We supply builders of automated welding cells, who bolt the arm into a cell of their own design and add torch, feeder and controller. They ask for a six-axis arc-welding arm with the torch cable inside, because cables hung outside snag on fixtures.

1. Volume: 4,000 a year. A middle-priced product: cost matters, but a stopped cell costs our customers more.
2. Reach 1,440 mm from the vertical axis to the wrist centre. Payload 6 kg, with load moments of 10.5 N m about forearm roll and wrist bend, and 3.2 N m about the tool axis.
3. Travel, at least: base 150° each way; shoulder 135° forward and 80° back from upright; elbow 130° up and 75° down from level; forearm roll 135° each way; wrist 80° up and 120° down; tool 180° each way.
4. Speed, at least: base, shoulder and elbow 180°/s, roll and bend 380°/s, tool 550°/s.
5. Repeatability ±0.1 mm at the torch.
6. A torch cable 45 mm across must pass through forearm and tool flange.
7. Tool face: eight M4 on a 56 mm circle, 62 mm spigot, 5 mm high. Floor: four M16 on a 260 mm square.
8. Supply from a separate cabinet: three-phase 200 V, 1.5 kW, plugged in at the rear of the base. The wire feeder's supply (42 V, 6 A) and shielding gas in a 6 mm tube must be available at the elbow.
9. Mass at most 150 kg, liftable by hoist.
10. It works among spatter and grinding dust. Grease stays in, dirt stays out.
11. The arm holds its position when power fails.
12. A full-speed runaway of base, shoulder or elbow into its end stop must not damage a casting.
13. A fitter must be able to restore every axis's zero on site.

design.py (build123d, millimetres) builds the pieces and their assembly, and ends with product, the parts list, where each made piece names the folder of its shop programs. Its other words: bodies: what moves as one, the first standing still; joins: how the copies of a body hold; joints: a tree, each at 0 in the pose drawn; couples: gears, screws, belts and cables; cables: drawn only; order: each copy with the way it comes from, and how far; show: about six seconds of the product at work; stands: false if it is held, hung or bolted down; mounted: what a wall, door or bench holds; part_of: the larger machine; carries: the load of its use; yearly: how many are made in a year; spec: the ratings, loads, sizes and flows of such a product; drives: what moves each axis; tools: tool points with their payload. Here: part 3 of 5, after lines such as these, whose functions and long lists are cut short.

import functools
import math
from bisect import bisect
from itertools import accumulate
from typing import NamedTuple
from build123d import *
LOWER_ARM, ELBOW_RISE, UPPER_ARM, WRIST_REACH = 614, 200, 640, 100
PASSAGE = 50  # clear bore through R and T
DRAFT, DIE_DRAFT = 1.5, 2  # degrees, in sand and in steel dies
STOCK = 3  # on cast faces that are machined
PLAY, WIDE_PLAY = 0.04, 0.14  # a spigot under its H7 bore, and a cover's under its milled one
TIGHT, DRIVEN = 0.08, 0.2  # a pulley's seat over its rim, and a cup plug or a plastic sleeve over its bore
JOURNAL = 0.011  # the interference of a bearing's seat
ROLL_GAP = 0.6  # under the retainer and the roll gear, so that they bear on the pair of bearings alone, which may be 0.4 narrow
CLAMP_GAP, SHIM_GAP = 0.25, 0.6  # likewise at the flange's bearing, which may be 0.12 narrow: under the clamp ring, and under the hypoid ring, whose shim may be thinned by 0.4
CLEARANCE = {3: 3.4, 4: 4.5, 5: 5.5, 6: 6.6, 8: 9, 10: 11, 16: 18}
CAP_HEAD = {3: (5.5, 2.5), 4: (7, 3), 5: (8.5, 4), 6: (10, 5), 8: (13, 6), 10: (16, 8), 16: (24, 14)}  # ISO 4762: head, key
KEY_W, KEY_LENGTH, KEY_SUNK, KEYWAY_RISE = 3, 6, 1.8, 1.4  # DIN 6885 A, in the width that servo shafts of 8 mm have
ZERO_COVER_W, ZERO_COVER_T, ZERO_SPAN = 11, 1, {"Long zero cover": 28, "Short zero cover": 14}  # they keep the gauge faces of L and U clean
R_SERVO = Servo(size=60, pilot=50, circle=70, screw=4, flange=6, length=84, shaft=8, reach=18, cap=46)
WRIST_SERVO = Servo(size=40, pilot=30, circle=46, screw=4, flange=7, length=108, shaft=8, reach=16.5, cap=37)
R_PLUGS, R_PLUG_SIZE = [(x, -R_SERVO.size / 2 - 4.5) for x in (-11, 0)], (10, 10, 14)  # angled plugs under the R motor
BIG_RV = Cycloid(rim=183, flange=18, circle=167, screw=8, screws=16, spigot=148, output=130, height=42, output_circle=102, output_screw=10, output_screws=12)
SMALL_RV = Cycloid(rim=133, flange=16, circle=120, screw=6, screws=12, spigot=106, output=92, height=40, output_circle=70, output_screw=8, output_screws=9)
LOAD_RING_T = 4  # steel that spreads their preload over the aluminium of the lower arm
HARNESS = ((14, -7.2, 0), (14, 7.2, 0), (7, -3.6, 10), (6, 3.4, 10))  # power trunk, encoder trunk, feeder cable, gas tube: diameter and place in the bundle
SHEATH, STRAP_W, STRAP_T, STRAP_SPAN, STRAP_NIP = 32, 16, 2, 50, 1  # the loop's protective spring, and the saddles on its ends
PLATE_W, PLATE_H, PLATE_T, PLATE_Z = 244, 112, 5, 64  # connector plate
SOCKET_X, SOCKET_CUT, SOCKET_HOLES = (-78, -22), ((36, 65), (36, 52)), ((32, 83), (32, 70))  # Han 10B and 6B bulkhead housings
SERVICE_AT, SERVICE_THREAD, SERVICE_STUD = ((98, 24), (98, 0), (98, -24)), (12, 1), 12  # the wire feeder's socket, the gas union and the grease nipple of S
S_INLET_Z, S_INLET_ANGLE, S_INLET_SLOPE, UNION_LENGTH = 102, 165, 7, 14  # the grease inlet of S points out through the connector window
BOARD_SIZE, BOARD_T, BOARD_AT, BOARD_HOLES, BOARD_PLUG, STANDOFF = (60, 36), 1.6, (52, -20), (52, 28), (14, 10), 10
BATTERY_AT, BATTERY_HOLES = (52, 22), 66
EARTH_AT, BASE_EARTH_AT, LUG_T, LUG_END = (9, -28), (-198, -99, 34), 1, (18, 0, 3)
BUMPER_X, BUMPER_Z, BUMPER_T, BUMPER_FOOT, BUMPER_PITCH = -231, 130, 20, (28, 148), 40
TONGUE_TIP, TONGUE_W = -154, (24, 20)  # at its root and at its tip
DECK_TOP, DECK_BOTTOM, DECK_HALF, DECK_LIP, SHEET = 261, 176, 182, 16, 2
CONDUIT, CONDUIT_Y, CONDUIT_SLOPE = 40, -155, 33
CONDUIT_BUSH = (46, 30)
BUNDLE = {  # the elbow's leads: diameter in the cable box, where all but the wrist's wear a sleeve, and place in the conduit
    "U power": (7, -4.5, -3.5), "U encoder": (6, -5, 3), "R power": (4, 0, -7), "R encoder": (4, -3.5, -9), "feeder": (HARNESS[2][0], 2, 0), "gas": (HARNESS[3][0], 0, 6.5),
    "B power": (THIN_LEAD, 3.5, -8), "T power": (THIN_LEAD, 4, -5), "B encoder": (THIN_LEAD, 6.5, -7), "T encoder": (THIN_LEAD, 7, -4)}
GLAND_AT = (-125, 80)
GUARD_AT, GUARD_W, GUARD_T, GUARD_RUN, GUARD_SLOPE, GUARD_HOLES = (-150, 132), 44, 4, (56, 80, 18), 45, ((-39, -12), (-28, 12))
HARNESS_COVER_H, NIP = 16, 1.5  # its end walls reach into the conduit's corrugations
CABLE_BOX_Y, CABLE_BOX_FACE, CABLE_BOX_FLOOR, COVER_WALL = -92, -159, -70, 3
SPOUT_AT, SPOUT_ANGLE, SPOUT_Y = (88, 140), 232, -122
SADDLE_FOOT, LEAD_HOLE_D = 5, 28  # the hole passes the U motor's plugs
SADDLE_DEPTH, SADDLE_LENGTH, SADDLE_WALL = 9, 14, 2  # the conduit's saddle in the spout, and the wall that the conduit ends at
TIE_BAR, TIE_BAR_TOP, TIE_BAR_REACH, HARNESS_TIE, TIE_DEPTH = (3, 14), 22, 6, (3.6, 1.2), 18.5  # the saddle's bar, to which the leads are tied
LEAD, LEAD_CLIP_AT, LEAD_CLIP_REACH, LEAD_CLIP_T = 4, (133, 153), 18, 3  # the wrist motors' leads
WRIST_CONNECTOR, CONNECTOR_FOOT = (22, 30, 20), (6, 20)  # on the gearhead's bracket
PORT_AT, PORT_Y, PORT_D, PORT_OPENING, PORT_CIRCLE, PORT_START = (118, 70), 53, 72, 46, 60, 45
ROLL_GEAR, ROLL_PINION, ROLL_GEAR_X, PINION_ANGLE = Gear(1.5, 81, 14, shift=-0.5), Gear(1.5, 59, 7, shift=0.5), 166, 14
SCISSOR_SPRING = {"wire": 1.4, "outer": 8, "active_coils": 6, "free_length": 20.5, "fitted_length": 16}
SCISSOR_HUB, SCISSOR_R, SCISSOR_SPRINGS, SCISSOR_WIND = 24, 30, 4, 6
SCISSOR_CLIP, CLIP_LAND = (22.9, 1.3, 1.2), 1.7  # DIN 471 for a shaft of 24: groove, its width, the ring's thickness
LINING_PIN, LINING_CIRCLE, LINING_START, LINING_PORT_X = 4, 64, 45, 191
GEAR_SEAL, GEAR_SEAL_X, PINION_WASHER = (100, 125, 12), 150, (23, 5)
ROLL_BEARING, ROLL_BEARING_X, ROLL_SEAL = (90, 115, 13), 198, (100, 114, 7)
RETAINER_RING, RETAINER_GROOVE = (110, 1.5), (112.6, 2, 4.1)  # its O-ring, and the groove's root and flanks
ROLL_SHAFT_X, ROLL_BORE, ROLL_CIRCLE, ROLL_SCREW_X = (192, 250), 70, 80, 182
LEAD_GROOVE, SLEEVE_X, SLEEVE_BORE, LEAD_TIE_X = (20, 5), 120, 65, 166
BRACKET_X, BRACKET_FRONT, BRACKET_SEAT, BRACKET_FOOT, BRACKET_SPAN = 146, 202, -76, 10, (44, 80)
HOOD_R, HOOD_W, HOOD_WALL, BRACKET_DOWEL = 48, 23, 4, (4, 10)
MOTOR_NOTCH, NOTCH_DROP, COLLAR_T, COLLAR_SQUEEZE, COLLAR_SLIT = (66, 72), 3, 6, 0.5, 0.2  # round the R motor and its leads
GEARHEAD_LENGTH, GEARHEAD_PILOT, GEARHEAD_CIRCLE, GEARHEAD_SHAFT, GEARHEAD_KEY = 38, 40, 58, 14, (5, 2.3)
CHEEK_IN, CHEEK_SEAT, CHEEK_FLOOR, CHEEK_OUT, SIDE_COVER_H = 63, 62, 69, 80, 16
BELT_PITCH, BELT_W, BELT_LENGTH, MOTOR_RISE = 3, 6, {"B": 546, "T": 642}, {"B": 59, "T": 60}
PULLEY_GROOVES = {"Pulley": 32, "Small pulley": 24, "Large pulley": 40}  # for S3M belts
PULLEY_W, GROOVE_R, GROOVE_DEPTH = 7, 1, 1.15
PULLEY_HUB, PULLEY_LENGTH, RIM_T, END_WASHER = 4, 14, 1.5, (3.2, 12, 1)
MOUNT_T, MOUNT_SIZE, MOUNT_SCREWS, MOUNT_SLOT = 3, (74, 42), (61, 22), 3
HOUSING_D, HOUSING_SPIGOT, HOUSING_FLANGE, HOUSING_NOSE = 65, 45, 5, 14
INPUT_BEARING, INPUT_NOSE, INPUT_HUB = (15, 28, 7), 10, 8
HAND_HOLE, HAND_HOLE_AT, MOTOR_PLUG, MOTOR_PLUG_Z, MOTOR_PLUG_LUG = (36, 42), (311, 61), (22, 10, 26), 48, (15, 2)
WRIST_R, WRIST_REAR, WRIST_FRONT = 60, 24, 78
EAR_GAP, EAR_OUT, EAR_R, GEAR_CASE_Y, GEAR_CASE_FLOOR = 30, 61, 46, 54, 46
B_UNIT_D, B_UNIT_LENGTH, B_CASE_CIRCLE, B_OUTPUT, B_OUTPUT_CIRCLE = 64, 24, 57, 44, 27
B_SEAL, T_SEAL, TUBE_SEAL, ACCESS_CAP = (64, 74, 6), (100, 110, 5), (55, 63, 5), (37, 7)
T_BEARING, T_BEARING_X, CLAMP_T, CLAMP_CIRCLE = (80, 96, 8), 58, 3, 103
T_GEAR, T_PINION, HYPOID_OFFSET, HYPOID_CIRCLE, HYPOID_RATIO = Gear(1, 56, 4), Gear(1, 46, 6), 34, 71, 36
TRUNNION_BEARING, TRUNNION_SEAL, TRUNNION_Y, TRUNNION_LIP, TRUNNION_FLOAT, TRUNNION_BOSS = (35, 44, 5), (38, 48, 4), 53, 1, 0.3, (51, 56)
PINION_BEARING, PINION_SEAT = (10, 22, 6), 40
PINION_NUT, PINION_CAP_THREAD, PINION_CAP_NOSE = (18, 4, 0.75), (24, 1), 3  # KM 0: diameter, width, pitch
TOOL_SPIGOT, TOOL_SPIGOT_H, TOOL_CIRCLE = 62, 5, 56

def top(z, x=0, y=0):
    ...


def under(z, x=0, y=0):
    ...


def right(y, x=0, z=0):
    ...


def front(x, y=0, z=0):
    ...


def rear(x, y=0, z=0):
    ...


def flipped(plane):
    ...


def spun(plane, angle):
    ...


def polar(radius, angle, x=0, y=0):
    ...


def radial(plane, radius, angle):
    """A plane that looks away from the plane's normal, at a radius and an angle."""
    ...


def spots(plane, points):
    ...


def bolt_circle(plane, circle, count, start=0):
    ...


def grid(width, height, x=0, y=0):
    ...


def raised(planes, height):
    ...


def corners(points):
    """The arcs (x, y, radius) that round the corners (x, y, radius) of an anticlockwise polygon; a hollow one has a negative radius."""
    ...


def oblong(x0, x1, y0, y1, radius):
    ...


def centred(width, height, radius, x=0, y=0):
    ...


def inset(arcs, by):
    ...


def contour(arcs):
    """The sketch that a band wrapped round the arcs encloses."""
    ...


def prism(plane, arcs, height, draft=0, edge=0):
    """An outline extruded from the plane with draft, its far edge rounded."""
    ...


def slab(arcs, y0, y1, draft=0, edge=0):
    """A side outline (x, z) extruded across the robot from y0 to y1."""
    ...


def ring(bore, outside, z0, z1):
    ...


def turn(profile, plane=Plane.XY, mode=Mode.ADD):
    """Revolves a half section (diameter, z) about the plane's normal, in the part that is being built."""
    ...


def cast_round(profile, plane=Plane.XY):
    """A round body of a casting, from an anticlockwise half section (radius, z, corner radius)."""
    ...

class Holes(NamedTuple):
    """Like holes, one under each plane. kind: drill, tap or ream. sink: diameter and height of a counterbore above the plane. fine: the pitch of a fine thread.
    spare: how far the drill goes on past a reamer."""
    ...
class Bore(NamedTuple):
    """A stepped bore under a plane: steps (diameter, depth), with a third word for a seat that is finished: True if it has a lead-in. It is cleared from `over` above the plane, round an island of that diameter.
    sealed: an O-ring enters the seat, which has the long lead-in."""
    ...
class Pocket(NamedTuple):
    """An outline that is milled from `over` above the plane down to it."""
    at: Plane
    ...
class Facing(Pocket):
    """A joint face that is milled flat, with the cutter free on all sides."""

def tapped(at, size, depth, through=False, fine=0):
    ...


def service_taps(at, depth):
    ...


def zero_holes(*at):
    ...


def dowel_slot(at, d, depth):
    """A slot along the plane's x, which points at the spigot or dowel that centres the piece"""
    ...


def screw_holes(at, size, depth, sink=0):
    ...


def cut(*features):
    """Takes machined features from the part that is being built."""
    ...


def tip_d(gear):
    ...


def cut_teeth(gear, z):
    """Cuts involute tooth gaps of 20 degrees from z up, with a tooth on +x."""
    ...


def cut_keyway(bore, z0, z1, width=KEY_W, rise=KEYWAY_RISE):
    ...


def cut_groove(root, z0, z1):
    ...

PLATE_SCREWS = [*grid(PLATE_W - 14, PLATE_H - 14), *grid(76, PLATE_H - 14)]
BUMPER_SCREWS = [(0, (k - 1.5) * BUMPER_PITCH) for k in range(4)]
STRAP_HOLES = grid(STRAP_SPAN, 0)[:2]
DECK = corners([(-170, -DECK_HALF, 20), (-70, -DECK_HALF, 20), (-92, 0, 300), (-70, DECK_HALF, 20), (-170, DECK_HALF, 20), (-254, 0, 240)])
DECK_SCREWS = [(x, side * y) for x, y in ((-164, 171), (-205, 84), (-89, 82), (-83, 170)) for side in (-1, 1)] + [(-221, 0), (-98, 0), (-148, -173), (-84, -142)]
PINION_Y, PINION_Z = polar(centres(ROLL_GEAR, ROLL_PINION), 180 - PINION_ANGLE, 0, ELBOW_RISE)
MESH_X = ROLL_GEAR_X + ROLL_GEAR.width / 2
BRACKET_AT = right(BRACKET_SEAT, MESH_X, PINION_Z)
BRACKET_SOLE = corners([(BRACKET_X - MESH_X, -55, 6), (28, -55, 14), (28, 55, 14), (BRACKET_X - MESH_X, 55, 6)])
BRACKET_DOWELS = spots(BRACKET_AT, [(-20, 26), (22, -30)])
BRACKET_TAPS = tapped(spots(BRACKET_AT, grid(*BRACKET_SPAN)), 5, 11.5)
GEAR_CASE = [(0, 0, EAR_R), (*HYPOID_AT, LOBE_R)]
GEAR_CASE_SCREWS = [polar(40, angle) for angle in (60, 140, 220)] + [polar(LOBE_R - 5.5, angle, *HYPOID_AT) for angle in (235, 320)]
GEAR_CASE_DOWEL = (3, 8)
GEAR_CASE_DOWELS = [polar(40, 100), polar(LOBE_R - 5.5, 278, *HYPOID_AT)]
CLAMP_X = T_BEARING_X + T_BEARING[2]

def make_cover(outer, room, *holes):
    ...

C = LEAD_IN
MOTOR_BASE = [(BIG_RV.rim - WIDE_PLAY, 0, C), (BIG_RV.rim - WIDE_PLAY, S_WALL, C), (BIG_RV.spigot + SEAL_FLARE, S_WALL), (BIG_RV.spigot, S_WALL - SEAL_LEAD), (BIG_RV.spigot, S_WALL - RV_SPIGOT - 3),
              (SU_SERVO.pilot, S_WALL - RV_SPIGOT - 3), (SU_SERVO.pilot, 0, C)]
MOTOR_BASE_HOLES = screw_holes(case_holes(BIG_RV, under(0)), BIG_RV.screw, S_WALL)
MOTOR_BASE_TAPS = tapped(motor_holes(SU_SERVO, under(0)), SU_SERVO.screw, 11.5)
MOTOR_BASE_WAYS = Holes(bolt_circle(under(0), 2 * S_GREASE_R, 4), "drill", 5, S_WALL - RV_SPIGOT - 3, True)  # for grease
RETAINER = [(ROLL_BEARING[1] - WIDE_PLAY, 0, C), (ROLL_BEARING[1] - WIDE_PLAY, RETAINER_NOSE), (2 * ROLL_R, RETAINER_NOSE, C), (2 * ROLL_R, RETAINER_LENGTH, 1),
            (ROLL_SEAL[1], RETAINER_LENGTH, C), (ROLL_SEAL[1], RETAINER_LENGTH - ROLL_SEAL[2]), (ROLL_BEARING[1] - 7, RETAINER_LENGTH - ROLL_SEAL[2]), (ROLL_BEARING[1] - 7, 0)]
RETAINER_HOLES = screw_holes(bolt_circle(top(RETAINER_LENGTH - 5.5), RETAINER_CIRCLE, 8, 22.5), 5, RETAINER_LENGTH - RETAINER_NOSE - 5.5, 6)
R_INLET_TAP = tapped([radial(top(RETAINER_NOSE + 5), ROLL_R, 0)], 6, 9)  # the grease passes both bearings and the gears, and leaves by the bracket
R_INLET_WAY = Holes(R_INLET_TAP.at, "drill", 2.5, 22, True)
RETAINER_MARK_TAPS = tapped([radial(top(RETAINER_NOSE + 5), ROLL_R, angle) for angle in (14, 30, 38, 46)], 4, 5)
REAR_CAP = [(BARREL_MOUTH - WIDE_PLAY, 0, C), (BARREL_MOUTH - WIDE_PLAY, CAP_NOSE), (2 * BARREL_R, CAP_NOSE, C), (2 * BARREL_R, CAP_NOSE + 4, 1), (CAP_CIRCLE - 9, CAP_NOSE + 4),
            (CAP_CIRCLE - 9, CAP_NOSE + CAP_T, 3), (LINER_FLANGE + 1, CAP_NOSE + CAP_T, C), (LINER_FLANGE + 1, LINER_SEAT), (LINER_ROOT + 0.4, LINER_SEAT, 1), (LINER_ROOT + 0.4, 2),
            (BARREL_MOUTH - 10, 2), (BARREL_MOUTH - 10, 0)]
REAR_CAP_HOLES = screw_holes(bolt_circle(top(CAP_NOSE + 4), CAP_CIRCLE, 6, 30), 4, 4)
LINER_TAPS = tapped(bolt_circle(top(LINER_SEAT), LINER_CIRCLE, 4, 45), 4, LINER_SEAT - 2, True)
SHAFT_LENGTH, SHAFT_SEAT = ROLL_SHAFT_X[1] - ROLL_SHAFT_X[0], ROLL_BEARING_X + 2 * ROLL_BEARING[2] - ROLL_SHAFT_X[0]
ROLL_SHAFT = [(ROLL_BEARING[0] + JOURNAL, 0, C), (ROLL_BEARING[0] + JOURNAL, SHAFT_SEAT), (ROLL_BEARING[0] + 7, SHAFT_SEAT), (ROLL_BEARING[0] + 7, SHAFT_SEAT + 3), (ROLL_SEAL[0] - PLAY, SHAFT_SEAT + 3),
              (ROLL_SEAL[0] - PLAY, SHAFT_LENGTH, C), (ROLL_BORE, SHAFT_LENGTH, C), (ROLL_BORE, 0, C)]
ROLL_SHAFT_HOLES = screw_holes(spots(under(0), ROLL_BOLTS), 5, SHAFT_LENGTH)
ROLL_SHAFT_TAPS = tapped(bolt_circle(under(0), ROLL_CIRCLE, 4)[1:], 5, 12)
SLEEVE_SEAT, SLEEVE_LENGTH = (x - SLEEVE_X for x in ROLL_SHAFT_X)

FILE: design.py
LEAD_SLEEVE = [(ROLL_BORE - 1, 0, C), (ROLL_BORE - 1, SLEEVE_SEAT), (ROLL_BORE + DRIVEN, SLEEVE_SEAT + 2), (ROLL_BORE + DRIVEN, SLEEVE_LENGTH, C),
               (SLEEVE_BORE, SLEEVE_LENGTH), (SLEEVE_BORE, 0, C)]

GEAR_REAR = GEAR_SEAL_X - 1
GEAR_TEETH, GEAR_LENGTH, GEAR_WEB = ROLL_GEAR_X - GEAR_REAR, ROLL_BEARING_X - GEAR_REAR, (ROLL_SCREW_X - GEAR_REAR, ROLL_SHAFT_X[0] - GEAR_REAR - ROLL_GAP)
GEAR_PILOT = ROLL_BEARING[0] + 0.06
ROLL_GEAR_BLANK = [(GEAR_SEAL[0], 0, 1), (GEAR_SEAL[0], GEAR_TEETH), (tip_d(ROLL_GEAR), GEAR_TEETH), (tip_d(ROLL_GEAR), GEAR_TEETH + ROLL_GEAR.width), (104, GEAR_TEETH + ROLL_GEAR.width, 1),
                   (104, GEAR_LENGTH - 10, C), (ROLL_BEARING[0] + 7, GEAR_LENGTH - 10), (ROLL_BEARING[0] + 7, GEAR_LENGTH), (GEAR_PILOT, GEAR_LENGTH, C), (GEAR_PILOT, GEAR_WEB[1]),
                   (ROLL_BORE + 1, GEAR_WEB[1]), (ROLL_BORE + 1, GEAR_WEB[0]), (91, GEAR_WEB[0]), (91, 0, 1)]
ROLL_GEAR_HOLES = screw_holes(bolt_circle(under(GEAR_WEB[0]), ROLL_CIRCLE, 12)[1:], 5, GEAR_WEB[1] - GEAR_WEB[0])
PINION_GROOVE = (SCISSOR_CLIP[0], 2 * ROLL_PINION.width, 2 * ROLL_PINION.width + SCISSOR_CLIP[1])
PINION_LENGTH = PINION_GROOVE[2] + CLIP_LAND

ROLL_PINION_BLANK = [(tip_d(ROLL_PINION), 0), (tip_d(ROLL_PINION), ROLL_PINION.width), (SCISSOR_HUB - PLAY, ROLL_PINION.width), (SCISSOR_HUB - PLAY, PINION_LENGTH, 0.3),
                     (GEARHEAD_SHAFT, PINION_LENGTH, C), (GEARHEAD_SHAFT, 0, C)]
SCISSOR_BLANK = [(tip_d(ROLL_PINION), 0), (tip_d(ROLL_PINION), ROLL_PINION.width), (SCISSOR_HUB, ROLL_PINION.width, C), (SCISSOR_HUB, 0, C)]
SCISSOR_LEAD = math.degrees((ROLL_GEAR.backlash + ROLL_PINION.backlash) / (ROLL_PINION.module * ROLL_PINION.teeth / 2))
PINION_PHASE = -PINION_ANGLE + (180 + (90 - PINION_ANGLE) * ROLL_GEAR.teeth) / ROLL_PINION.teeth - SCISSOR_LEAD / 2
LINING_HOLES = Holes(bolt_circle(top(ROLL_PINION.width), LINING_CIRCLE, SCISSOR_SPRINGS, LINING_START), "ream", LINING_PIN, ROLL_PINION.width, True)  # for the pin and the winding spanner
END_PLATE = [(PINION_WASHER[0], 0), (*PINION_WASHER, C), (0, PINION_WASHER[1]), (0, 0)]
END_PLATE_HOLE = screw_holes([top(PINION_WASHER[1])], 6, PINION_WASHER[1])


def spring_pockets(face):
    """Half the room of each scissor spring. Pinion and scissor gear lie face to face, so each bears on one end of it"""
    outer, depth = SCISSOR_SPRING["outer"], SCISSOR_SPRING["outer"] / 2 + 0.2
    outline = centred(outer + 4.2, SCISSOR_SPRING["fitted_length"] + SCISSOR_WIND, 2, SCISSOR_R, SCISSOR_WIND / 2)
    return [Pocket(spun(face.offset(-depth), 360 * k / SCISSOR_SPRINGS), outline, depth) for k in range(SCISSOR_SPRINGS)]


PINION_POCKETS, SCISSOR_POCKETS = spring_pockets(top(ROLL_PINION.width)), spring_pockets(spun(under(0), SCISSOR_LEAD))

HOUSING_LENGTH = HOUSING_NOSE + HOUSING_FLANGE
BEARING_TOP = HOUSING_LENGTH - 2
CIRCLIP = (29.4, 1.3, 1.2)  # DIN 472 for a bore of 28: groove, its width, the ring's thickness
INPUT_HOUSING = [(HOUSING_SPIGOT - PLAY, 0, C), (HOUSING_SPIGOT - PLAY, HOUSING_NOSE), (HOUSING_D, HOUSING_NOSE), (HOUSING_D, HOUSING_LENGTH, C), (INPUT_BEARING[1] - 4, HOUSING_LENGTH),
                 (INPUT_BEARING[1] - 4, BEARING_TOP), (INPUT_BEARING[1], BEARING_TOP), (INPUT_BEARING[1], 0, C)]
CIRCLIP_GROOVE = (BEARING_TOP - 2 * INPUT_BEARING[2] - CIRCLIP[1], BEARING_TOP - 2 * INPUT_BEARING[2])
INPUT_HOUSING_HOLES = screw_holes(bolt_circle(top(HOUSING_LENGTH), B_CASE_CIRCLE, 12), 3, HOUSING_FLANGE)
TRUNNION_END, TRUNNION_NECK = (y - CHEEK_FLOOR + HOUSING_NOSE for y in (TRUNNION_Y, CHEEK_IN))
TRUNNION_JOURNAL, TRUNNION_SHOULDER = TRUNNION_BEARING[0] - 0.02, TRUNNION_END + TRUNNION_BEARING[2] + TRUNNION_FLOAT
TRUNNION_HOUSING = [(TRUNNION_JOURNAL, TRUNNION_END, C), (TRUNNION_JOURNAL, TRUNNION_SHOULDER), (TRUNNION_SEAL[0], TRUNNION_SHOULDER, C), (TRUNNION_SEAL[0], TRUNNION_NECK),
                    (HOUSING_SPIGOT - PLAY, TRUNNION_NECK, C), *INPUT_HOUSING[1:-1], (INPUT_BEARING[1], TRUNNION_END, C)]

PULLEY_AT = BEARING_TOP - HOUSING_NOSE  # over the cheek's floor
HUB_DEPTH, NOSE_LENGTH = CHEEK_FLOOR - GEAR_CASE_FLOOR, INPUT_HUB - 0.3  # the nose ends short of its hub, which the end screw draws against the collar
INPUT_DEPTH = HUB_DEPTH - INPUT_HUB + NOSE_LENGTH
INPUT_SEAT, INPUT_NECK, INPUT_LENGTH = INPUT_DEPTH + PULLEY_AT - 2 * INPUT_BEARING[2], INPUT_DEPTH + PULLEY_AT, INPUT_DEPTH + WRIST_SERVO.reach
INPUT_SHAFT = [(INPUT_NOSE - 0.02, 0, 0.3), (INPUT_NOSE - 0.02, NOSE_LENGTH), (INPUT_BEARING[0] + 3, NOSE_LENGTH), (INPUT_BEARING[0] + 3, INPUT_SEAT), (INPUT_BEARING[0] + JOURNAL, INPUT_SEAT),
               (INPUT_BEARING[0] + JOURNAL, INPUT_NECK, C), (WRIST_SERVO.shaft - 0.02, INPUT_NECK), (WRIST_SERVO.shaft - 0.02, INPUT_LENGTH, C), (0, INPUT_LENGTH), (0, 0)]
INPUT_TAP, NOSE_TAP = tapped([top(INPUT_LENGTH)], 3, 6), tapped([under(0)], 3, 6)
INPUT_KEYS = [front(INPUT_NOSE / 2 - KEY_SUNK, 0, 4), front(WRIST_SERVO.shaft / 2 - KEY_SUNK, 0, INPUT_NECK + 4)]
KEY = [(0, way * (KEY_LENGTH - KEY_W) / 2, KEY_W / 2) for way in (-1, 1)]
INPUT_KEYSEATS = [Pocket(at, KEY, KEY_SUNK + 0.5) for at in INPUT_KEYS]

PULLEY_TEETH = PULLEY_HUB + RIM_T
PULLEY_D = {name: round(grooves * BELT_PITCH / math.pi - 0.76, 1) for name, grooves in PULLEY_GROOVES.items()}
RIM_SEAT = {name: round(d) - 6 for name, d in PULLEY_D.items()}


def pulley_blank(name):
    d, rim, hub = PULLEY_D[name], RIM_SEAT[name] + TIGHT, min(INPUT_BEARING[0] + 3, RIM_SEAT[name] - 2)
    return [(hub, 0), (hub, PULLEY_HUB), (rim, PULLEY_HUB, 0.3), (rim, PULLEY_TEETH), (d, PULLEY_TEETH), (d, PULLEY_LENGTH - RIM_T), (rim, PULLEY_LENGTH - RIM_T),
            (rim, PULLEY_LENGTH, 0.3), (WRIST_SERVO.shaft, PULLEY_LENGTH, 0.3), (WRIST_SERVO.shaft, 0, 0.3)]


def rim_section(name):
    bore = RIM_SEAT[name]
    return [(bore + 10, 0), (bore + 10, RIM_T, 0.7), (bore, RIM_T), (bore, 0)]


T_GEAR_TEETH, T_GEAR_HUB = 1, INPUT_BEARING[0] + 3
T_GEAR_BLANK = [(T_GEAR_HUB, 0), (T_GEAR_HUB, T_GEAR_TEETH), (tip_d(T_GEAR), T_GEAR_TEETH), (tip_d(T_GEAR), T_GEAR_TEETH + T_GEAR.width), (T_GEAR_HUB, T_GEAR_TEETH + T_GEAR.width),
                (T_GEAR_HUB, INPUT_HUB), (INPUT_NOSE, INPUT_HUB, C), (INPUT_NOSE, 0, C)]
T_PINION_BLANK = [(tip_d(T_PINION), 0), (tip_d(T_PINION), T_PINION.width), (PINION_BEARING[0], T_PINION.width, 0.3), (PINION_BEARING[0], 0, 0.3)]
THRUST_END = PINION_SEAT + 2 * PINION_BEARING[2]
PINION_CAP_LENGTH = EAR_OUT - THRUST_END
PINION_CAP = [(PINION_BEARING[1] - 0.2, 0), (PINION_BEARING[1] - 0.2, PINION_CAP_NOSE), (PINION_CAP_THREAD[0], PINION_CAP_NOSE, 0.7), (PINION_CAP_THREAD[0], PINION_CAP_LENGTH), (0, PINION_CAP_LENGTH), (0, 0)]
PINION_CAP_ROOM = Bore(under(0), [(PINION_NUT[0] + 1, PINION_NUT[1] + 1.5)])
PINION_CAP_PINS = Holes(bolt_circle(top(PINION_CAP_LENGTH), 14, 2), "drill", 3, 2)  # for a pin spanner

FLANGE_TAIL, FLANGE_DISC, FLANGE_FACE = WRIST_REAR + 1, WRIST_FRONT - T_SEAL[2] - 0.5, WRIST_REACH - TOOL_SPIGOT_H
TOOL_FLANGE = [(TUBE_SEAL[0], FLANGE_TAIL, 0.7), (TUBE_SEAL[0], T_BEARING_X + SHIM_GAP), (T_BEARING[0], T_BEARING_X + SHIM_GAP, C), (T_BEARING[0], CLAMP_X), (T_BEARING[0] + 4.5, CLAMP_X), (T_BEARING[0] + 4.5, FLANGE_DISC),
               (T_SEAL[0], FLANGE_DISC, C), (T_SEAL[0], FLANGE_FACE, 1.5), (TOOL_SPIGOT, FLANGE_FACE), (TOOL_SPIGOT, WRIST_REACH, 0.3), (PASSAGE, WRIST_REACH, 0.3), (PASSAGE, FLANGE_TAIL, 0.7)]
TOOL_TAPS = tapped(bolt_circle(top(WRIST_REACH), TOOL_CIRCLE, 8, 22.5), 4, 9)
TOOL_DOWEL = Holes([top(FLANGE_FACE, 0, 40)], "ream", 4, 6)
FLANGE_ZERO = zero_holes(radial(top(WRIST_FRONT + 5), T_SEAL[0] / 2, 90))
HYPOID_HOLES = screw_holes(bolt_circle(top(FLANGE_FACE - 5), HYPOID_CIRCLE, 6), 4, FLANGE_FACE - 5 - T_BEARING_X, 5.5)
CLAMP_RING = [(T_SEAL[1] - 0.4, 0), (T_SEAL[1] - 0.4, CLAMP_T, 0.3), (T_BEARING[1] - 6, CLAMP_T, 0.3), (T_BEARING[1] - 6, 0)]
CLAMP_HOLES = screw_holes(bolt_circle(top(CLAMP_T), CLAMP_CIRCLE, 6), 3, CLAMP_T)


def make_turned(profile, *features):
    with BuildPart() as part:
        turn(profile)
        if features:
            cut(*features)
    return part.part


def make_motor_base():
    return make_turned(MOTOR_BASE, MOTOR_BASE_HOLES, MOTOR_BASE_TAPS, MOTOR_BASE_WAYS)


def make_roll_retainer():
    with BuildPart() as retainer:
        turn(RETAINER)
        cut_groove(*RETAINER_GROOVE)
        cut(RETAINER_HOLES, R_INLET_TAP, R_INLET_WAY, RETAINER_MARK_TAPS)
    return retainer.part


def make_rear_cap():
    return make_turned(REAR_CAP, REAR_CAP_HOLES, LINER_TAPS)


def make_roll_shaft():
    with BuildPart() as shaft:
        turn(ROLL_SHAFT)
        cut(ROLL_SHAFT_HOLES, ROLL_SHAFT_TAPS)
        cut_keyway(ROLL_BORE, 0, SHAFT_LENGTH, *LEAD_GROOVE)
    return shaft.part


def make_lead_sleeve():
    """It turns with the roll shaft: it shuts the leads into the shaft's groove, and is the drum of their slack coil."""
    return make_turned(LEAD_SLEEVE)


def make_roll_gear():
    with BuildPart() as gear:
        turn(ROLL_GEAR_BLANK)
        cut(ROLL_GEAR_HOLES)
        cut_keyway(ROLL_BORE, 0, GEAR_LENGTH, *LEAD_GROOVE)
        cut_teeth(ROLL_GEAR, GEAR_TEETH)
    return gear.part


def make_roll_pinion():
    with BuildPart() as pinion:
        turn(ROLL_PINION_BLANK)
        cut_groove(*PINION_GROOVE)
        cut(*PINION_POCKETS, LINING_HOLES)
        cut_keyway(GEARHEAD_SHAFT, 0, PINION_LENGTH, *GEARHEAD_KEY)
        cut_teeth(ROLL_PINION, 0)
    return pinion.part


def make_scissor_gear():
    with BuildPart() as gear:
        turn(SCISSOR_BLANK)
        cut(*SCISSOR_POCKETS, LINING_HOLES)
        cut_teeth(ROLL_PINION, 0)
    return gear.part


def make_pinion_washer():
    return make_turned(END_PLATE, END_PLATE_HOLE)


def make_scissor_spring():
    outer = SCISSOR_SPRING["outer"]
    return make_turned(ring(outer - 2 * SCISSOR_SPRING["wire"], outer, 0, SCISSOR_SPRING["fitted_length"]))


def make_input_housing(profile=INPUT_HOUSING):
    with BuildPart() as housing:
        turn(profile)
        turn(ring(INPUT_BEARING[1] - 1, CIRCLIP[0], *CIRCLIP_GROOVE), mode=Mode.SUBTRACT)
        cut(INPUT_HOUSING_HOLES)
    return housing.part


def make_trunnion_housing():
    return make_input_housing(TRUNNION_HOUSING)


def make_input_shaft():
    return make_turned(INPUT_SHAFT, INPUT_TAP, NOSE_TAP, *INPUT_KEYSEATS)


def pulley_grooves(name):
    with BuildSketch() as grooves:
        with PolarLocations(PULLEY_D[name] / 2 - GROOVE_DEPTH + GROOVE_R, PULLEY_GROOVES[name]):
            Circle(GROOVE_R)
    return grooves.sketch


def make_pulley(name="Pulley"):
    with BuildPart() as pulley:
        turn(pulley_blank(name))
        cut_keyway(WRIST_SERVO.shaft, 0, PULLEY_LENGTH)
        extrude(pulley_grooves(name), PULLEY_LENGTH, mode=Mode.SUBTRACT)
    return pulley.part


def make_small_pulley():
    return make_pulley("Small pulley")


def make_large_pulley():
    return make_pulley("Large pulley")


def make_pulley_rim():
    return make_turned(rim_section("Pulley"))


def make_small_pulley_rim():
    return make_turned(rim_section("Small pulley"))


def make_large_pulley_rim():
    return make_turned(rim_section("Large pulley"))


def make_twist_gear():
    with BuildPart() as gear:
        turn(T_GEAR_BLANK)
        cut_keyway(INPUT_NOSE, 0, INPUT_HUB)
        cut_teeth(T_GEAR, T_GEAR_TEETH)
    return gear.part


def make_twist_pinion():
    with BuildPart() as pinion:
        turn(T_PINION_BLANK)
        cut_keyway(PINION_BEARING[0], 0, T_PINION.width)
        cut_teeth(T_PINION, 0)
    return pinion.part


def make_pinion_cap():
    return make_turned(PINION_CAP, PINION_CAP_ROOM, PINION_CAP_PINS)


def make_tool_flange():
    return make_turned(TOOL_FLANGE, TOOL_TAPS, TOOL_DOWEL, HYPOID_HOLES, FLANGE_ZERO)


def make_clamp_ring():
    return make_turned(CLAMP_RING, CLAMP_HOLES)


# ================================================================ gearhead bracket and gear cover
BRACKET_PARTING = BRACKET_SEAT + 1.5
BRACKET_TOP = PINION_Y - R_SERVO.size / 2 - 2
GEARHEAD_AT = rear(BRACKET_X, PINION_Y, PINION_Z)
GEARHEAD_SCREWS = [polar(GEARHEAD_CIRCLE / 2, way * angle) for angle in (60, 120, 150) for way in (-1, 1)]
BRACKET_JOINT = Facing(flipped(BRACKET_AT), centred(80, 130, 0), STOCK + 1)
REAR_DOWEL, FRONT_DOWEL = (flipped(at) for at in BRACKET_DOWELS)  # the one beside the gearhead places the bracket, and the other clocks it
BRACKET_PIN = Holes([REAR_DOWEL], "ream", BRACKET_DOWEL[0], BRACKET_DOWEL[1] / 2 + 1)
BRACKET_SLOT = dowel_slot(Plane(FRONT_DOWEL.origin, REAR_DOWEL.origin - FRONT_DOWEL.origin, FRONT_DOWEL.z_dir), BRACKET_PIN.d, BRACKET_PIN.depth)
BRACKET_FACE = Facing(GEARHEAD_AT, centred(90, 130, 0), STOCK + 2)
BRACKET_BORE = Bore(GEARHEAD_AT, [(GEARHEAD_PILOT, ROLL_GEAR_X - BRACKET_X, True)])
BRACKET_HOLES = tapped(spots(GEARHEAD_AT, GEARHEAD_SCREWS), 3, 9)
BRACKET_ACCESS = Bore(front(BRACKET_FRONT, PINION_Y, PINION_Z), [(ACCESS_CAP[0] + 6, 0), (ACCESS_CAP[0], ACCESS_CAP[1], True), (ACCESS_CAP[0] - 4, BRACKET_FRONT - MESH_X - 8)], 2 * STOCK)  # for the pinion's screw
BRACKET_FEET = screw_holes(raised(BRACKET_TAPS.at, BRACKET_FOOT), 5, BRACKET_FOOT, 2)
R_OUTLET_TAP = tapped([right(PINION_Y - 44, MESH_X, PINION_Z - 36)], 6, 15, True)
LINING_PORT = Bore(front(LINING_PORT_X, *polar(LINING_CIRCLE / 2, PINION_PHASE + LINING_START, PINION_Y, PINION_Z)), [(10, 0)], STOCK)
LINING_PORT_TAP = tapped([LINING_PORT.at], 6, 9, True)
CONNECTOR_AT = right(BRACKET_TOP, BRACKET_X, PINION_Z - CONNECTOR_FOOT[1])
CONNECTOR_TAP = tapped(spots(CONNECTOR_AT, [CONNECTOR_FOOT]), 3, 7)

GEAR_COVER_T = EAR_OUT - GEAR_CASE_Y
GEAR_COVER = [(x, -z, r) for x, z, r in inset(GEAR_CASE, 1.8)]
BOSS_INSIDE, BOSS_OUTSIDE = TRUNNION_Y - TRUNNION_LIP - GEAR_CASE_Y, TRUNNION_Y + TRUNNION_BEARING[2] + TRUNNION_SEAL[2] - GEAR_CASE_Y
GEAR_COVER_SEAT = Bore(top(BOSS_OUTSIDE), [(*TRUNNION_SEAL[1:], True), (TRUNNION_BEARING[1] - JOURNAL, TRUNNION_SEAL[2] + TRUNNION_BEARING[2], True),
                                           (TRUNNION_BEARING[1] - 2.5, BOSS_OUTSIDE - BOSS_INSIDE + 0.5)])
GEAR_COVER_RECESS = Bore(under(0, *GEAR_COVER[1][:2]), [(END_WASHER[1] + 2, 4)])
GEAR_COVER_HOLES = screw_holes([top(GEAR_COVER_T - 3.5, x, -z) for x, z in GEAR_CASE_SCREWS], 3, GEAR_COVER_T - 3.5, 3.5)
T_OUTLET_TAP = tapped([top(GEAR_COVER_T, *polar(14.5, 65, *GEAR_COVER[1][:2]))], 6, GEAR_COVER_T, True)
NEAR_DOWEL, FAR_DOWEL = (Vector(x, -z, GEAR_COVER_T) for x, z in GEAR_CASE_DOWELS)  # the one beside the trunnion places the cover, and the other clocks it
GEAR_COVER_PIN = Holes([Plane(NEAR_DOWEL)], "ream", GEAR_CASE_DOWEL[0], GEAR_COVER_T, True)
GEAR_COVER_SLOT = dowel_slot(Plane(FAR_DOWEL, NEAR_DOWEL - FAR_DOWEL), GEAR_CASE_DOWEL[0], GEAR_COVER_T + 0.3)


def arch(radius, x0, x1):
    """An arch round the roll pinion's axis that stands on the bracket's parting, with draft all round."""
    splay = radius + 1.5
    with BuildPart() as part:
        add(prism(front(x0 - 1), [(PINION_Y, PINION_Z, radius), (BRACKET_PARTING + 1, PINION_Z - splay, 0), (BRACKET_PARTING + 1, PINION_Z + splay, 0)], x1 - x0 + 2))
        add(slab(oblong(x0, x1, PINION_Z - splay - 9, PINION_Z + splay + 9, 5), BRACKET_PARTING, PINION_Y - radius - 1, DIE_DRAFT), mode=Mode.INTERSECT)
    return part.part


def bracket_forms():
    """The outer form of the gearhead's bracket, a hood that shuts the gear window, and the pinion's grease room in it"""
    half, foot = HOOD_W / 2, BRACKET_PARTING - BRACKET_SEAT
    with BuildPart() as outer:
        add(arch(HOOD_R + HOOD_WALL, MESH_X - half - HOOD_WALL, MESH_X + half + HOOD_WALL))
        add(prism(BRACKET_AT.offset(-foot), inset(BRACKET_SOLE, 0.5), foot + BRACKET_FOOT + 1, DIE_DRAFT, 1))
        add(slab(centred(22, R_SERVO.size + 6, 4, BRACKET_X + 7, PINION_Z), BRACKET_PARTING, BRACKET_TOP, DIE_DRAFT, 1.5))
        add(arch(ACCESS_CAP[0] / 2 + 5, MESH_X, BRACKET_FRONT + STOCK))
        add(cast_round([(0, -22, 0), (8, -22, 0), (7, 0, 1), (0, 0, 0)], *R_OUTLET_TAP.at))
        x, y, z = LINING_PORT.at.origin
        add(slab(oblong(MESH_X, x + 4, z - 10, z + 10, 4), BRACKET_PARTING, y - 8, DIE_DRAFT, 1.5))
    return outer.part, arch(HOOD_R, MESH_X - half, MESH_X + half)


def make_gearhead_bracket():
    with BuildPart() as bracket:
        add(make_cover(*bracket_forms()))
        cut(BRACKET_JOINT, BRACKET_PIN, BRACKET_SLOT, BRACKET_FACE, BRACKET_BORE, BRACKET_HOLES)
        cut(BRACKET_ACCESS, LINING_PORT, LINING_PORT_TAP, BRACKET_FEET, R_OUTLET_TAP, CONNECTOR_TAP)
    return bracket.part


def make_gear_cover():
    with BuildPart() as cover:
        extrude(contour(GEAR_COVER), GEAR_COVER_T)
        turn(ring(0, TRUNNION_BOSS[0], BOSS_INSIDE, 0))
        turn(ring(0, TRUNNION_BOSS[1], GEAR_COVER_T, BOSS_OUTSIDE))
        cut(GEAR_COVER_SEAT, GEAR_COVER_PIN, GEAR_COVER_SLOT)
        cut(GEAR_COVER_RECESS, GEAR_COVER_HOLES, T_OUTLET_TAP)
    return cover.part


# ================================================================ sheet pieces
GLAND_HOLE = 32.5  # M32 cable gland
BUMPER_HOLES = screw_holes(spots(top(BUMPER_T), BUMPER_SCREWS), 10, BUMPER_T)
PLATE_HOLES = [tapped(spots(top(PLATE_T), [point for x, holes in zip(SOCKET_X, SOCKET_HOLES) for point in grid(*holes, x)]), 4, PLATE_T, True),
               tapped(spots(top(PLATE_T), [*grid(*BOARD_HOLES, *BOARD_AT), *grid(BATTERY_HOLES, 0, *BATTERY_AT)[:2]]), 3, PLATE_T, True),
               tapped(spots(top(PLATE_T), [EARTH_AT]), 5, PLATE_T, True), service_taps(spots(top(PLATE_T), SERVICE_AT), PLATE_T)]
GUARD_LIMIT = corners([(x, way * GUARD_W, 0) for x, way in ((-62, -1), (150, -1), (150, 1), (-21.5, 1))])  # its foot ends along the deck's edge
COLLAR_PARTING, COLLAR_HALF = CABLE_BOX_Y - PINION_Y, MOTOR_NOTCH[0] / 2 + COLLAR_SQUEEZE
COLLAR_EDGE = [(x, MOTOR_NOTCH[1] / 2 + COLLAR_SQUEEZE - abs(x - COLLAR_PARTING) * math.tan(math.radians(DIE_DRAFT))) for x in (-COLLAR_HALF, COLLAR_PARTING, COLLAR_HALF)]
COLLAR_OUTLINE = [(x, way * half - NOTCH_DROP, 3) for way in (-1, 1) for x, half in COLLAR_EDGE[::-way]]


def connector_plate_flat():
    with BuildSketch() as flat:
        RectangleRounded(PLATE_W, PLATE_H, 6)
        for x, size in zip(SOCKET_X, SOCKET_CUT):
            with Locations((x, 0)):
                RectangleRounded(*size, 2, mode=Mode.SUBTRACT)
        with Locations(PLATE_SCREWS):
            Circle(CLEARANCE[5] / 2, mode=Mode.SUBTRACT)
    return flat.sketch


def deck_cover_flat():
    with BuildSketch() as flat:
        add(contour(inset(DECK, 1)))
        with Locations(DECK_SCREWS):
            Circle(CLEARANCE[5] / 2, mode=Mode.SUBTRACT)
        with Locations(GUARD_AT), Locations(*GUARD_HOLES):
            Circle(CLEARANCE[5] / 2, mode=Mode.SUBTRACT)
        with Locations(GLAND_AT):
            Circle(GLAND_HOLE / 2, mode=Mode.SUBTRACT)
    return flat.sketch


def port_cover_flat():
    with BuildSketch() as flat:
        Circle(PORT_D / 2)
        with PolarLocations(PORT_CIRCLE / 2, 4, PORT_START):
            Circle(CLEARANCE[4] / 2, mode=Mode.SUBTRACT)
    return flat.sketch

def motor_mount_flat():
    with BuildSketch() as flat:
        RectangleRounded(*MOUNT_SIZE, 5)
        Circle(WRIST_SERVO.pilot / 2 + 0.15, mode=Mode.SUBTRACT)
        with PolarLocations(WRIST_SERVO.circle / 2, 4, 45):
            Circle(CLEARANCE[4] / 2, mode=Mode.SUBTRACT)
        with Locations(grid(*MOUNT_SCREWS)):
            SlotCenterToCenter(MOUNT_SLOT, CLEARANCE[4], mode=Mode.SUBTRACT)  # for tensioning the belt
    return flat.sketch


def load_ring_flat(rv):
    half = rv.output_screw + 1
    with BuildSketch() as flat:
        Circle(rv.output_circle / 2 + half)
        Circle(rv.output_circle / 2 - half, mode=Mode.SUBTRACT)
        with PolarLocations(rv.output_circle / 2, rv.output_screws):
            Circle(CLEARANCE[rv.output_screw] / 2, mode=Mode.SUBTRACT)
    return flat.sketch


def bumper_flat():
    (width, length), (root, tip), reach = BUMPER_FOOT, TONGUE_W, TONGUE_TIP - BUMPER_X
    half = [(-width / 2, -length / 2, 4), (width / 2, -length / 2, 4), (width / 2, -root / 2, 6), (reach, -tip / 2, 3)]
    return contour(corners(half + [(x, -y, r) for x, y, r in reversed(half)]))


def zero_cover_flat(name):
    with BuildSketch() as flat:
        RectangleRounded(ZERO_SPAN[name] + 10, ZERO_COVER_W, 2)
        with GridLocations(ZERO_SPAN[name], 1, 2, 1):
            Circle(CLEARANCE[3] / 2, mode=Mode.SUBTRACT)
    return flat.sketch


def make_plate(flat, thickness, *holes):
    with BuildPart() as plate:
        extrude(flat, thickness)
        if holes:
            cut(*holes)
    return plate.part


def make_connector_plate():
    return make_plate(connector_plate_flat(), PLATE_T, *PLATE_HOLES)


def make_stop_bumper():
    return make_plate(bumper_flat(), BUMPER_T, BUMPER_HOLES)


def make_deck_cover():
    return make_plate(deck_cover_flat(), SHEET)


def make_port_cover():
    return make_plate(port_cover_flat(), SHEET)


def make_motor_mount():
    return make_plate(motor_mount_flat(), MOUNT_T)


def make_l_load_ring():
    return make_plate(load_ring_flat(BIG_RV), LOAD_RING_T)


def make_u_load_ring():
    return make_plate(load_ring_flat(SMALL_RV), LOAD_RING_T)


def make_long_zero_cover():
    return make_plate(zero_cover_flat("Long zero cover"), ZERO_COVER_T)


def make_short_zero_cover():
    return make_plate(zero_cover_flat("Short zero cover"), ZERO_COVER_T)


def make_motor_collar():
    """Closed-cell foam that shuts the cable box round the R motor and its two leads, which slip in through slits."""
    with BuildSketch() as flat:
        add(contour(corners(COLLAR_OUTLINE)))
        RectangleRounded(R_SERVO.size, R_SERVO.size, 8, mode=Mode.SUBTRACT)
        with Locations(R_PLUGS):
            Circle(LEAD / 2, mode=Mode.SUBTRACT)
            Rectangle(COLLAR_SLIT, 2 * LEAD, align=(Align.CENTER, Align.MAX), mode=Mode.SUBTRACT)
    return make_plate(flat.sketch, COLLAR_T)


def make_lead_guard():
    """A strip with a foot, a slope and a turned-down lip, which shields the motor leads on the deck."""
    foot, slope, lip = GUARD_RUN
    knee = (0, 2 * GUARD_T)
    crest = polar(slope, GUARD_SLOPE, *polar(3 * GUARD_T, GUARD_SLOPE - 90, *knee))
    tip = [polar(lip, GUARD_SLOPE - 90, *polar(r, GUARD_SLOPE, *crest)) for r in (GUARD_T, 2 * GUARD_T)]
    edge = [(-foot, 0, 0), (*knee, 2 * GUARD_T), (*crest, -GUARD_T), (*tip[0], 0), (*tip[1], 0), (*crest, 2 * GUARD_T), (*knee, -GUARD_T), (-foot, GUARD_T, 0)]
    with BuildPart() as guard:
        extrude(Plane.XZ * contour(edge), GUARD_W / 2, both=True)
        extrude(contour(GUARD_LIMIT), 2 * slope, both=True, mode=Mode.INTERSECT)
        cut(screw_holes(spots(top(GUARD_T), GUARD_HOLES), 5, GUARD_T))
    return guard.part


# ================================================================ bought parts
UP = (Align.CENTER, Align.CENTER, Align.MIN)


def hexagon(across, z, height, mode=Mode.ADD):
    with BuildSketch(top(z)) as sketch:
        RegularPolygon(across / 2, 6, major_radius=False)
    extrude(sketch.sketch, height, mode=mode)


def octagon(size, corner):
    """A motor's square section with its corners cut off."""
    a, b = size / 2, size / 2 - corner
    return corners([(x, y, corner / 6) for x, y in ((a, -b), (a, b), (b, a), (-b, a), (-a, b), (-a, -b), (-b, -a), (b, -a))])


@functools.cache
def make_screw(size, length):
    head, key = CAP_HEAD[size]
    with BuildPart() as screw:
        turn([(0, -length), (size, -length, min(0.12 * size, 0.6)), (size, 0), (head, 0), (head, size, 0.09 * size), (0, size)])
        hexagon(key, 0.45 * size, size, Mode.SUBTRACT)
    return screw.part


def make_washer(bore, outside, thickness):
    return make_turned(ring(bore, outside, 0, thickness))


def make_dowel(d, length):
    return make_turned([(0, 0), (d, 0, d / 10), (d, length, d / 10), (0, length)])


def make_key():
    return make_plate(contour(KEY), KEY_W)


def make_inner_ring(bore, outside, width):
    return make_turned(ring(bore, bore + 0.32 * (outside - bore), 0, width))


def make_outer_ring(bore, outside, width):
    race = bore + 0.32 * (outside - bore) + 0.1
    return make_turned([(outside, 0, 0.3), (outside, width, 0.3), (race, width), (race, 0)])


def make_floating_race(bore, outside, width, inner):
    """A ring of a deep-groove bearing whose inner ring slides on its seat and is kept in place by the balls, which are drawn as a band"""
    race, play = bore + 0.32 * (outside - bore), 0 if inner else 0.05
    with BuildPart() as part:
        add((make_inner_ring if inner else make_outer_ring)(bore, outside, width))
        turn(ring(race - 1, race + 3 + 2 * play, width / 3 - play, 2 * width / 3 + play), mode=Mode.ADD if inner else Mode.SUBTRACT)
    return part.part


def make_lip_seal(bore, outside, width):
    return make_turned([(outside, 0), (outside, width), (bore + 1, width), (bore, width - 1), (bore, 1), (bore + 2, 1), (bore + 3, width - 1.5), (outside - 2.5, width - 1.5), (outside - 2.5, 0)])


def make_cup_plug(d, height):
    return make_turned([(0, 0), (d + DRIVEN, 0, 1), (d + DRIVEN, height), (d - 2.4, height), (d - 2.4, 1.2, 0.5), (0, 1.2)])


def make_o_ring(root, cord=2):
    """As it lies, stretched, on the root of its groove."""
    with BuildPart() as o_ring:
        Torus((root + cord) / 2, cord / 2)
    return o_ring.part


def make_circlip(bore, outside, thickness):
    with BuildPart() as clip:
        turn(ring(bore, outside, 0, thickness))
        Box(outside, 5, 5, align=(Align.MIN, Align.CENTER, Align.CENTER), mode=Mode.SUBTRACT)
    return clip.part


def make_grease_nipple():
    with BuildPart() as nipple:
        turn([(0, -5.5), (6, -5.5, 0.5), (6, 3), (4.5, 5), (6.5, 7.5), (4, 10), (0, 10)])
        hexagon(7, 0, 3)
    return nipple.part


def make_grease_union():
    with BuildPart() as union:
        turn([(0, -7), (6, -7, C), (6, 0), (10, 0), (10, UNION_LENGTH, C), (0, UNION_LENGTH)])
        hexagon(11, 0, 5)
        turn([(0, -7), (3, -7), (3, 2), (6, 2), (6, UNION_LENGTH), (0, UNION_LENGTH)], mode=Mode.SUBTRACT)
    return union.part


def make_bulkhead_nipple():
    """A grease nipple in a bulkhead union, whose inner end takes the tube."""
    with BuildPart() as nipple:
        add(make_service_fitting(6))
        add(Pos(0, 0, 9) * make_grease_nipple())
    return nipple.part


def make_set_screw(size, length):
    with BuildPart() as screw:
        turn([(0, -length), (size, -length, 0.6), (size, 0), (0, 0)])
        hexagon(size / 2, -0.39 * length, length, Mode.SUBTRACT)
    return screw.part


def make_pinion_nut():
    (outside, width, _), bore = PINION_NUT, PINION_BEARING[0]
    with BuildPart() as nut:
        turn([(bore + 3.5, 0), (outside, 1.2), (outside, width), (bore, width), (bore, 0)])
        with PolarLocations(outside / 2, 4):
            Box(4, 3, width, align=UP, mode=Mode.SUBTRACT)
    return nut.part


def make_earth_lug():
    x, _, z = LUG_END
    with BuildPart() as lug:
        extrude(contour([(0, 0, 5), (x - 6, 0, 2.5)]), LUG_T)
        turn(ring(4, 5.6, x - 9, x), front(0, 0, z))
        turn(ring(0, 5.3, 0, LUG_T), mode=Mode.SUBTRACT)
    return lug.part


def make_harness_saddle():
    """A steel strap with two feet, which nips the end of the harness's protective spring."""
    radius = SHEATH / 2
    bow = [(0, radius - STRAP_NIP, radius), (0, -radius, radius)]
    with BuildPart() as saddle:
        add(slab(inset(bow, -STRAP_T), STRAP_W / 2, -STRAP_W / 2))
        split(bisect_by=Plane.XY)
        extrude(contour(centred(STRAP_SPAN + 12, STRAP_W, 3)), STRAP_T)
        add(slab(bow, STRAP_W, -STRAP_W), mode=Mode.SUBTRACT)
        cut(screw_holes(spots(top(STRAP_T), STRAP_HOLES), 5, STRAP_T))
    return saddle.part


def make_lead_tie():
    """A cable tie round the sleeve and the four leads that lie on it."""
    drum = (ROLL_BORE - 1) / 2
    bundle = [(0, 0, drum), *[(drum + 2.5, way * 7, LEAD / 2) for way in (-1, 1)]]
    with BuildPart() as tie:
        extrude(contour(inset(bundle, -1.3)), 4.8)
        extrude(contour(bundle), 4.8, mode=Mode.SUBTRACT)
    return tie.part


def make_lead_clip():
    with BuildPart() as clip:
        extrude(contour([(0, 0, 5), (LEAD_CLIP_REACH, 0, 5.5)]), LEAD_CLIP_T)
        turn(ring(0, 13, 0, 8), top(0, LEAD_CLIP_REACH))
        turn(ring(0, 9.7, 0, 8), top(0, LEAD_CLIP_REACH), Mode.SUBTRACT)
        with Locations((LEAD_CLIP_REACH + 6, 0, 0)):
            Box(6, 0.75 * LEAD, 8, align=UP, mode=Mode.SUBTRACT)  # the leads snap in from the side
        cut(screw_holes([top(LEAD_CLIP_T)], 4, LEAD_CLIP_T))
    return clip.part


def make_motor_plug():
    """The plug of a wrist motor's flying leads, with its latch and its screw lug."""
    (width, height, _), (reach, thickness) = MOTOR_PLUG, MOTOR_PLUG_LUG
    with BuildPart() as plug:
        extrude(contour(centred(height, width, 1)), 6)
        extrude(contour([(0, 0, 4.5), (reach, 0, 4)]), thickness)
        with Locations((-height / 2, 0, 0)):
            Box(1.5, 5, 10, align=(Align.MAX, Align.CENTER, Align.CENTER))
        cut(screw_holes([top(thickness, reach)], 3, thickness))
    return plug.part


def make_lead_socket():
    """The harness's half of that pair, which has no lug and so passes through the upper arm's root."""
    width, height, length = MOTOR_PLUG
    return make_plate(contour(centred(height, width, 1)), 6 - length)


def make_wrist_connector():
    """The pair that parts the wrist's harness from the trunks, clipped on its screw foot."""
    (width, length, height), thickness = WRIST_CONNECTOR, MOTOR_PLUG_LUG[1]
    with BuildPart() as pair:
        extrude(contour(centred(width, length / 2, 1, 0, -length / 4)), height)
        extrude(contour(centred(width - 2, length, 1)), height - 1)
        extrude(contour([(0, 0, 6), (*CONNECTOR_FOOT, 4)]), thickness)
        with Locations((0, 0, height)):
            Box(5, 10, 3)
        cut(screw_holes([top(thickness, *CONNECTOR_FOOT)], 3, thickness))
    return pair.part


def make_service_fitting(bore):
    """A bulkhead fitting: the feeder's socket, or the push-in union of the gas tube."""
    size = SERVICE_THREAD[0]
    with BuildPart() as fitting:
        turn([(0, -SERVICE_STUD), (size, -SERVICE_STUD, C), (size, 9, C), (0, 9)])
        hexagon(14, 0, 4)
        turn(ring(0, bore, 2, 9), mode=Mode.SUBTRACT)
    return fitting.part


def make_feeder_socket():
    return make_service_fitting(9)


def make_gas_union():
    with BuildPart() as union:
        add(make_service_fitting(HARNESS[3][0]))
        turn(ring(0, 4, -SERVICE_STUD, 2), mode=Mode.SUBTRACT)
    return union.part


def make_conduit_bush():
    """A two-piece end sleeve whose ribs lie in the conduit's corrugations all round."""
    outside, length = CONDUIT_BUSH
    with BuildPart() as bush:
        turn([(outside, -length, 1), (outside, 0), (CONDUIT - NIP, 0, 1.5), (CONDUIT - NIP, 6 - length), (CONDUIT - 6, 6 - length), (CONDUIT - 6, -length, 2)])
        turn(ring(0, 6.2, 0, outside), rear(0, 0, -14), Mode.SUBTRACT)
    return bush.part


def make_conduit_saddle():
    """A cradle for the conduit's end, with an end wall and a bar for the leads' tie."""
    (thickness, width), end = TIE_BAR, -SADDLE_LENGTH / 2 - SADDLE_WALL
    with BuildPart() as saddle:
        extrude(contour(centred(SADDLE_LENGTH, CONDUIT - 2, 2)), 21)
        turn(ring(0, CONDUIT - NIP, -8, 8), front(0, 0, CABLE_BOX_Y - SPOUT_Y), Mode.SUBTRACT)
        add(prism(front(end), oblong(-width / 2, width / 2, 0, TIE_BAR_TOP, 1), SADDLE_WALL))
        add(prism(front(end - TIE_BAR_REACH), oblong(-width / 2, width / 2, TIE_BAR_TOP - thickness, TIE_BAR_TOP, 1), TIE_BAR_REACH))
        cut(screw_holes([top(SADDLE_FOOT)], 4, SADDLE_FOOT, 10))
    return saddle.part


def make_harness_tie():
    """A cable tie round the elbow's leads and the saddle's bar, which keeps the conduit's flexing off their plugs"""
    (thickness, width), (band_w, band_t) = TIE_BAR, HARNESS_TIE
    bar = centred(thickness, width, 1, TIE_BAR_TOP - thickness / 2 + SPOUT_Y - CABLE_BOX_Y)
    outer_leads = [BUNDLE[name] for name in ("R encoder", "B power", "B encoder", "T encoder", "gas")]
    bundle = [bar[-1], bar[0], *[(x, y, d / 2) for d, x, y in outer_leads]]
    with BuildPart() as tie:
        extrude(contour(inset(bundle, -band_t)), band_w)
        extrude(contour(bundle), band_w, mode=Mode.SUBTRACT)
    return tie.part


def make_grommet():
    hole, lip = LEAD_HOLE_D, LEAD_HOLE_D + 6
    return make_turned([(hole - 1, -13.5), (hole + 2, -10.5), (hole, -10.5), (hole, 1), (lip, 1), (lip, 3.5, 1), (14, 3.5, 1), (14, -13.5, 0.5)])


def make_gland():
    with BuildPart() as gland:
        turn([(32, -10), (32, 6), (38, 6), (38, 20), (30, 28), (22, 28), (22, -10)])
        hexagon(36, 0, 6)
        turn(ring(0, 22, -1, 7), mode=Mode.SUBTRACT)
    return gland.part


def make_gland_nut():
    with BuildPart() as nut:
        hexagon(38, 0, 5)
        turn(ring(0, 32, 0, 5), mode=Mode.SUBTRACT)
    return nut.part


def make_socket(k):
    """The Han bulkhead housing for power (0) or for the encoders (1), with its insert and locking lever."""
    (width, length), holes = SOCKET_CUT[k], SOCKET_HOLES[k]
    with BuildPart() as socket:
        extrude(contour(centred(43, holes[1] + 10, 4)), 4)
        extrude(contour(centred(43, length + 8, 5)), 26)
        extrude(contour(centred(width - 1, length - 1, 2)), -14)
        add(prism(top(14), centred(width - 2, length - 1, 3), 13), mode=Mode.SUBTRACT)
        with Locations((0, 0, 14)), GridLocations(5, 7, 6, (7, 4)[k]):
            Cylinder(0.8, 8, align=UP)
        with Locations((-23, 0, 12), (23, 0, 12)):
            Box(4, length - 12, 10, align=UP)
        cut(screw_holes(spots(top(4), grid(*holes)), 4, 4))
    return socket.part


def make_spacer():
    with BuildPart() as spacer:
        hexagon(5.5, 0, STANDOFF)
        turn(ring(0, 3, -PLATE_T, 0))
        turn(ring(0, 3, STANDOFF - 7, STANDOFF), mode=Mode.SUBTRACT)
    return spacer.part


def make_battery_board():
    with BuildPart() as board:
        Box(*BOARD_SIZE, BOARD_T, align=UP)
        cut(Holes(spots(top(BOARD_T), grid(*BOARD_HOLES)), "drill", 3.2, BOARD_T, True))
    return board.part


def make_battery():
    with BuildPart() as battery:
        extrude(contour(centred(BATTERY_HOLES + 9, 12, 3)), 3)
        add(prism(top(0), centred(56, 32, 4), 17, edge=3))
        cut(screw_holes(spots(top(3), grid(BATTERY_HOLES, 0)[:2]), 3, 3))
    return battery.part


def servo_stations(servo):
    """Where the stator ends, where the brake ends, and the rotor's diameter."""
    return -round(0.55 * servo.length), -round(0.76 * servo.length), round(0.42 * servo.size)


def servo_sockets(servo):
    """Where the power lead and the encoder lead leave a motor, in its own coordinates."""
    brake, encoder, _ = servo_stations(servo)
    if servo is R_SERVO:
        return spots(top(brake - 2), R_PLUGS)
    if servo is WRIST_SERVO:
        return [under(-servo.length, way * 0.22 * servo.cap) for way in (-1, 1)]
    return [front(servo.size / 2 + 22, 0, (brake + encoder) / 2), front(servo.cap / 2 + 20, 0, (encoder - servo.length) / 2)]
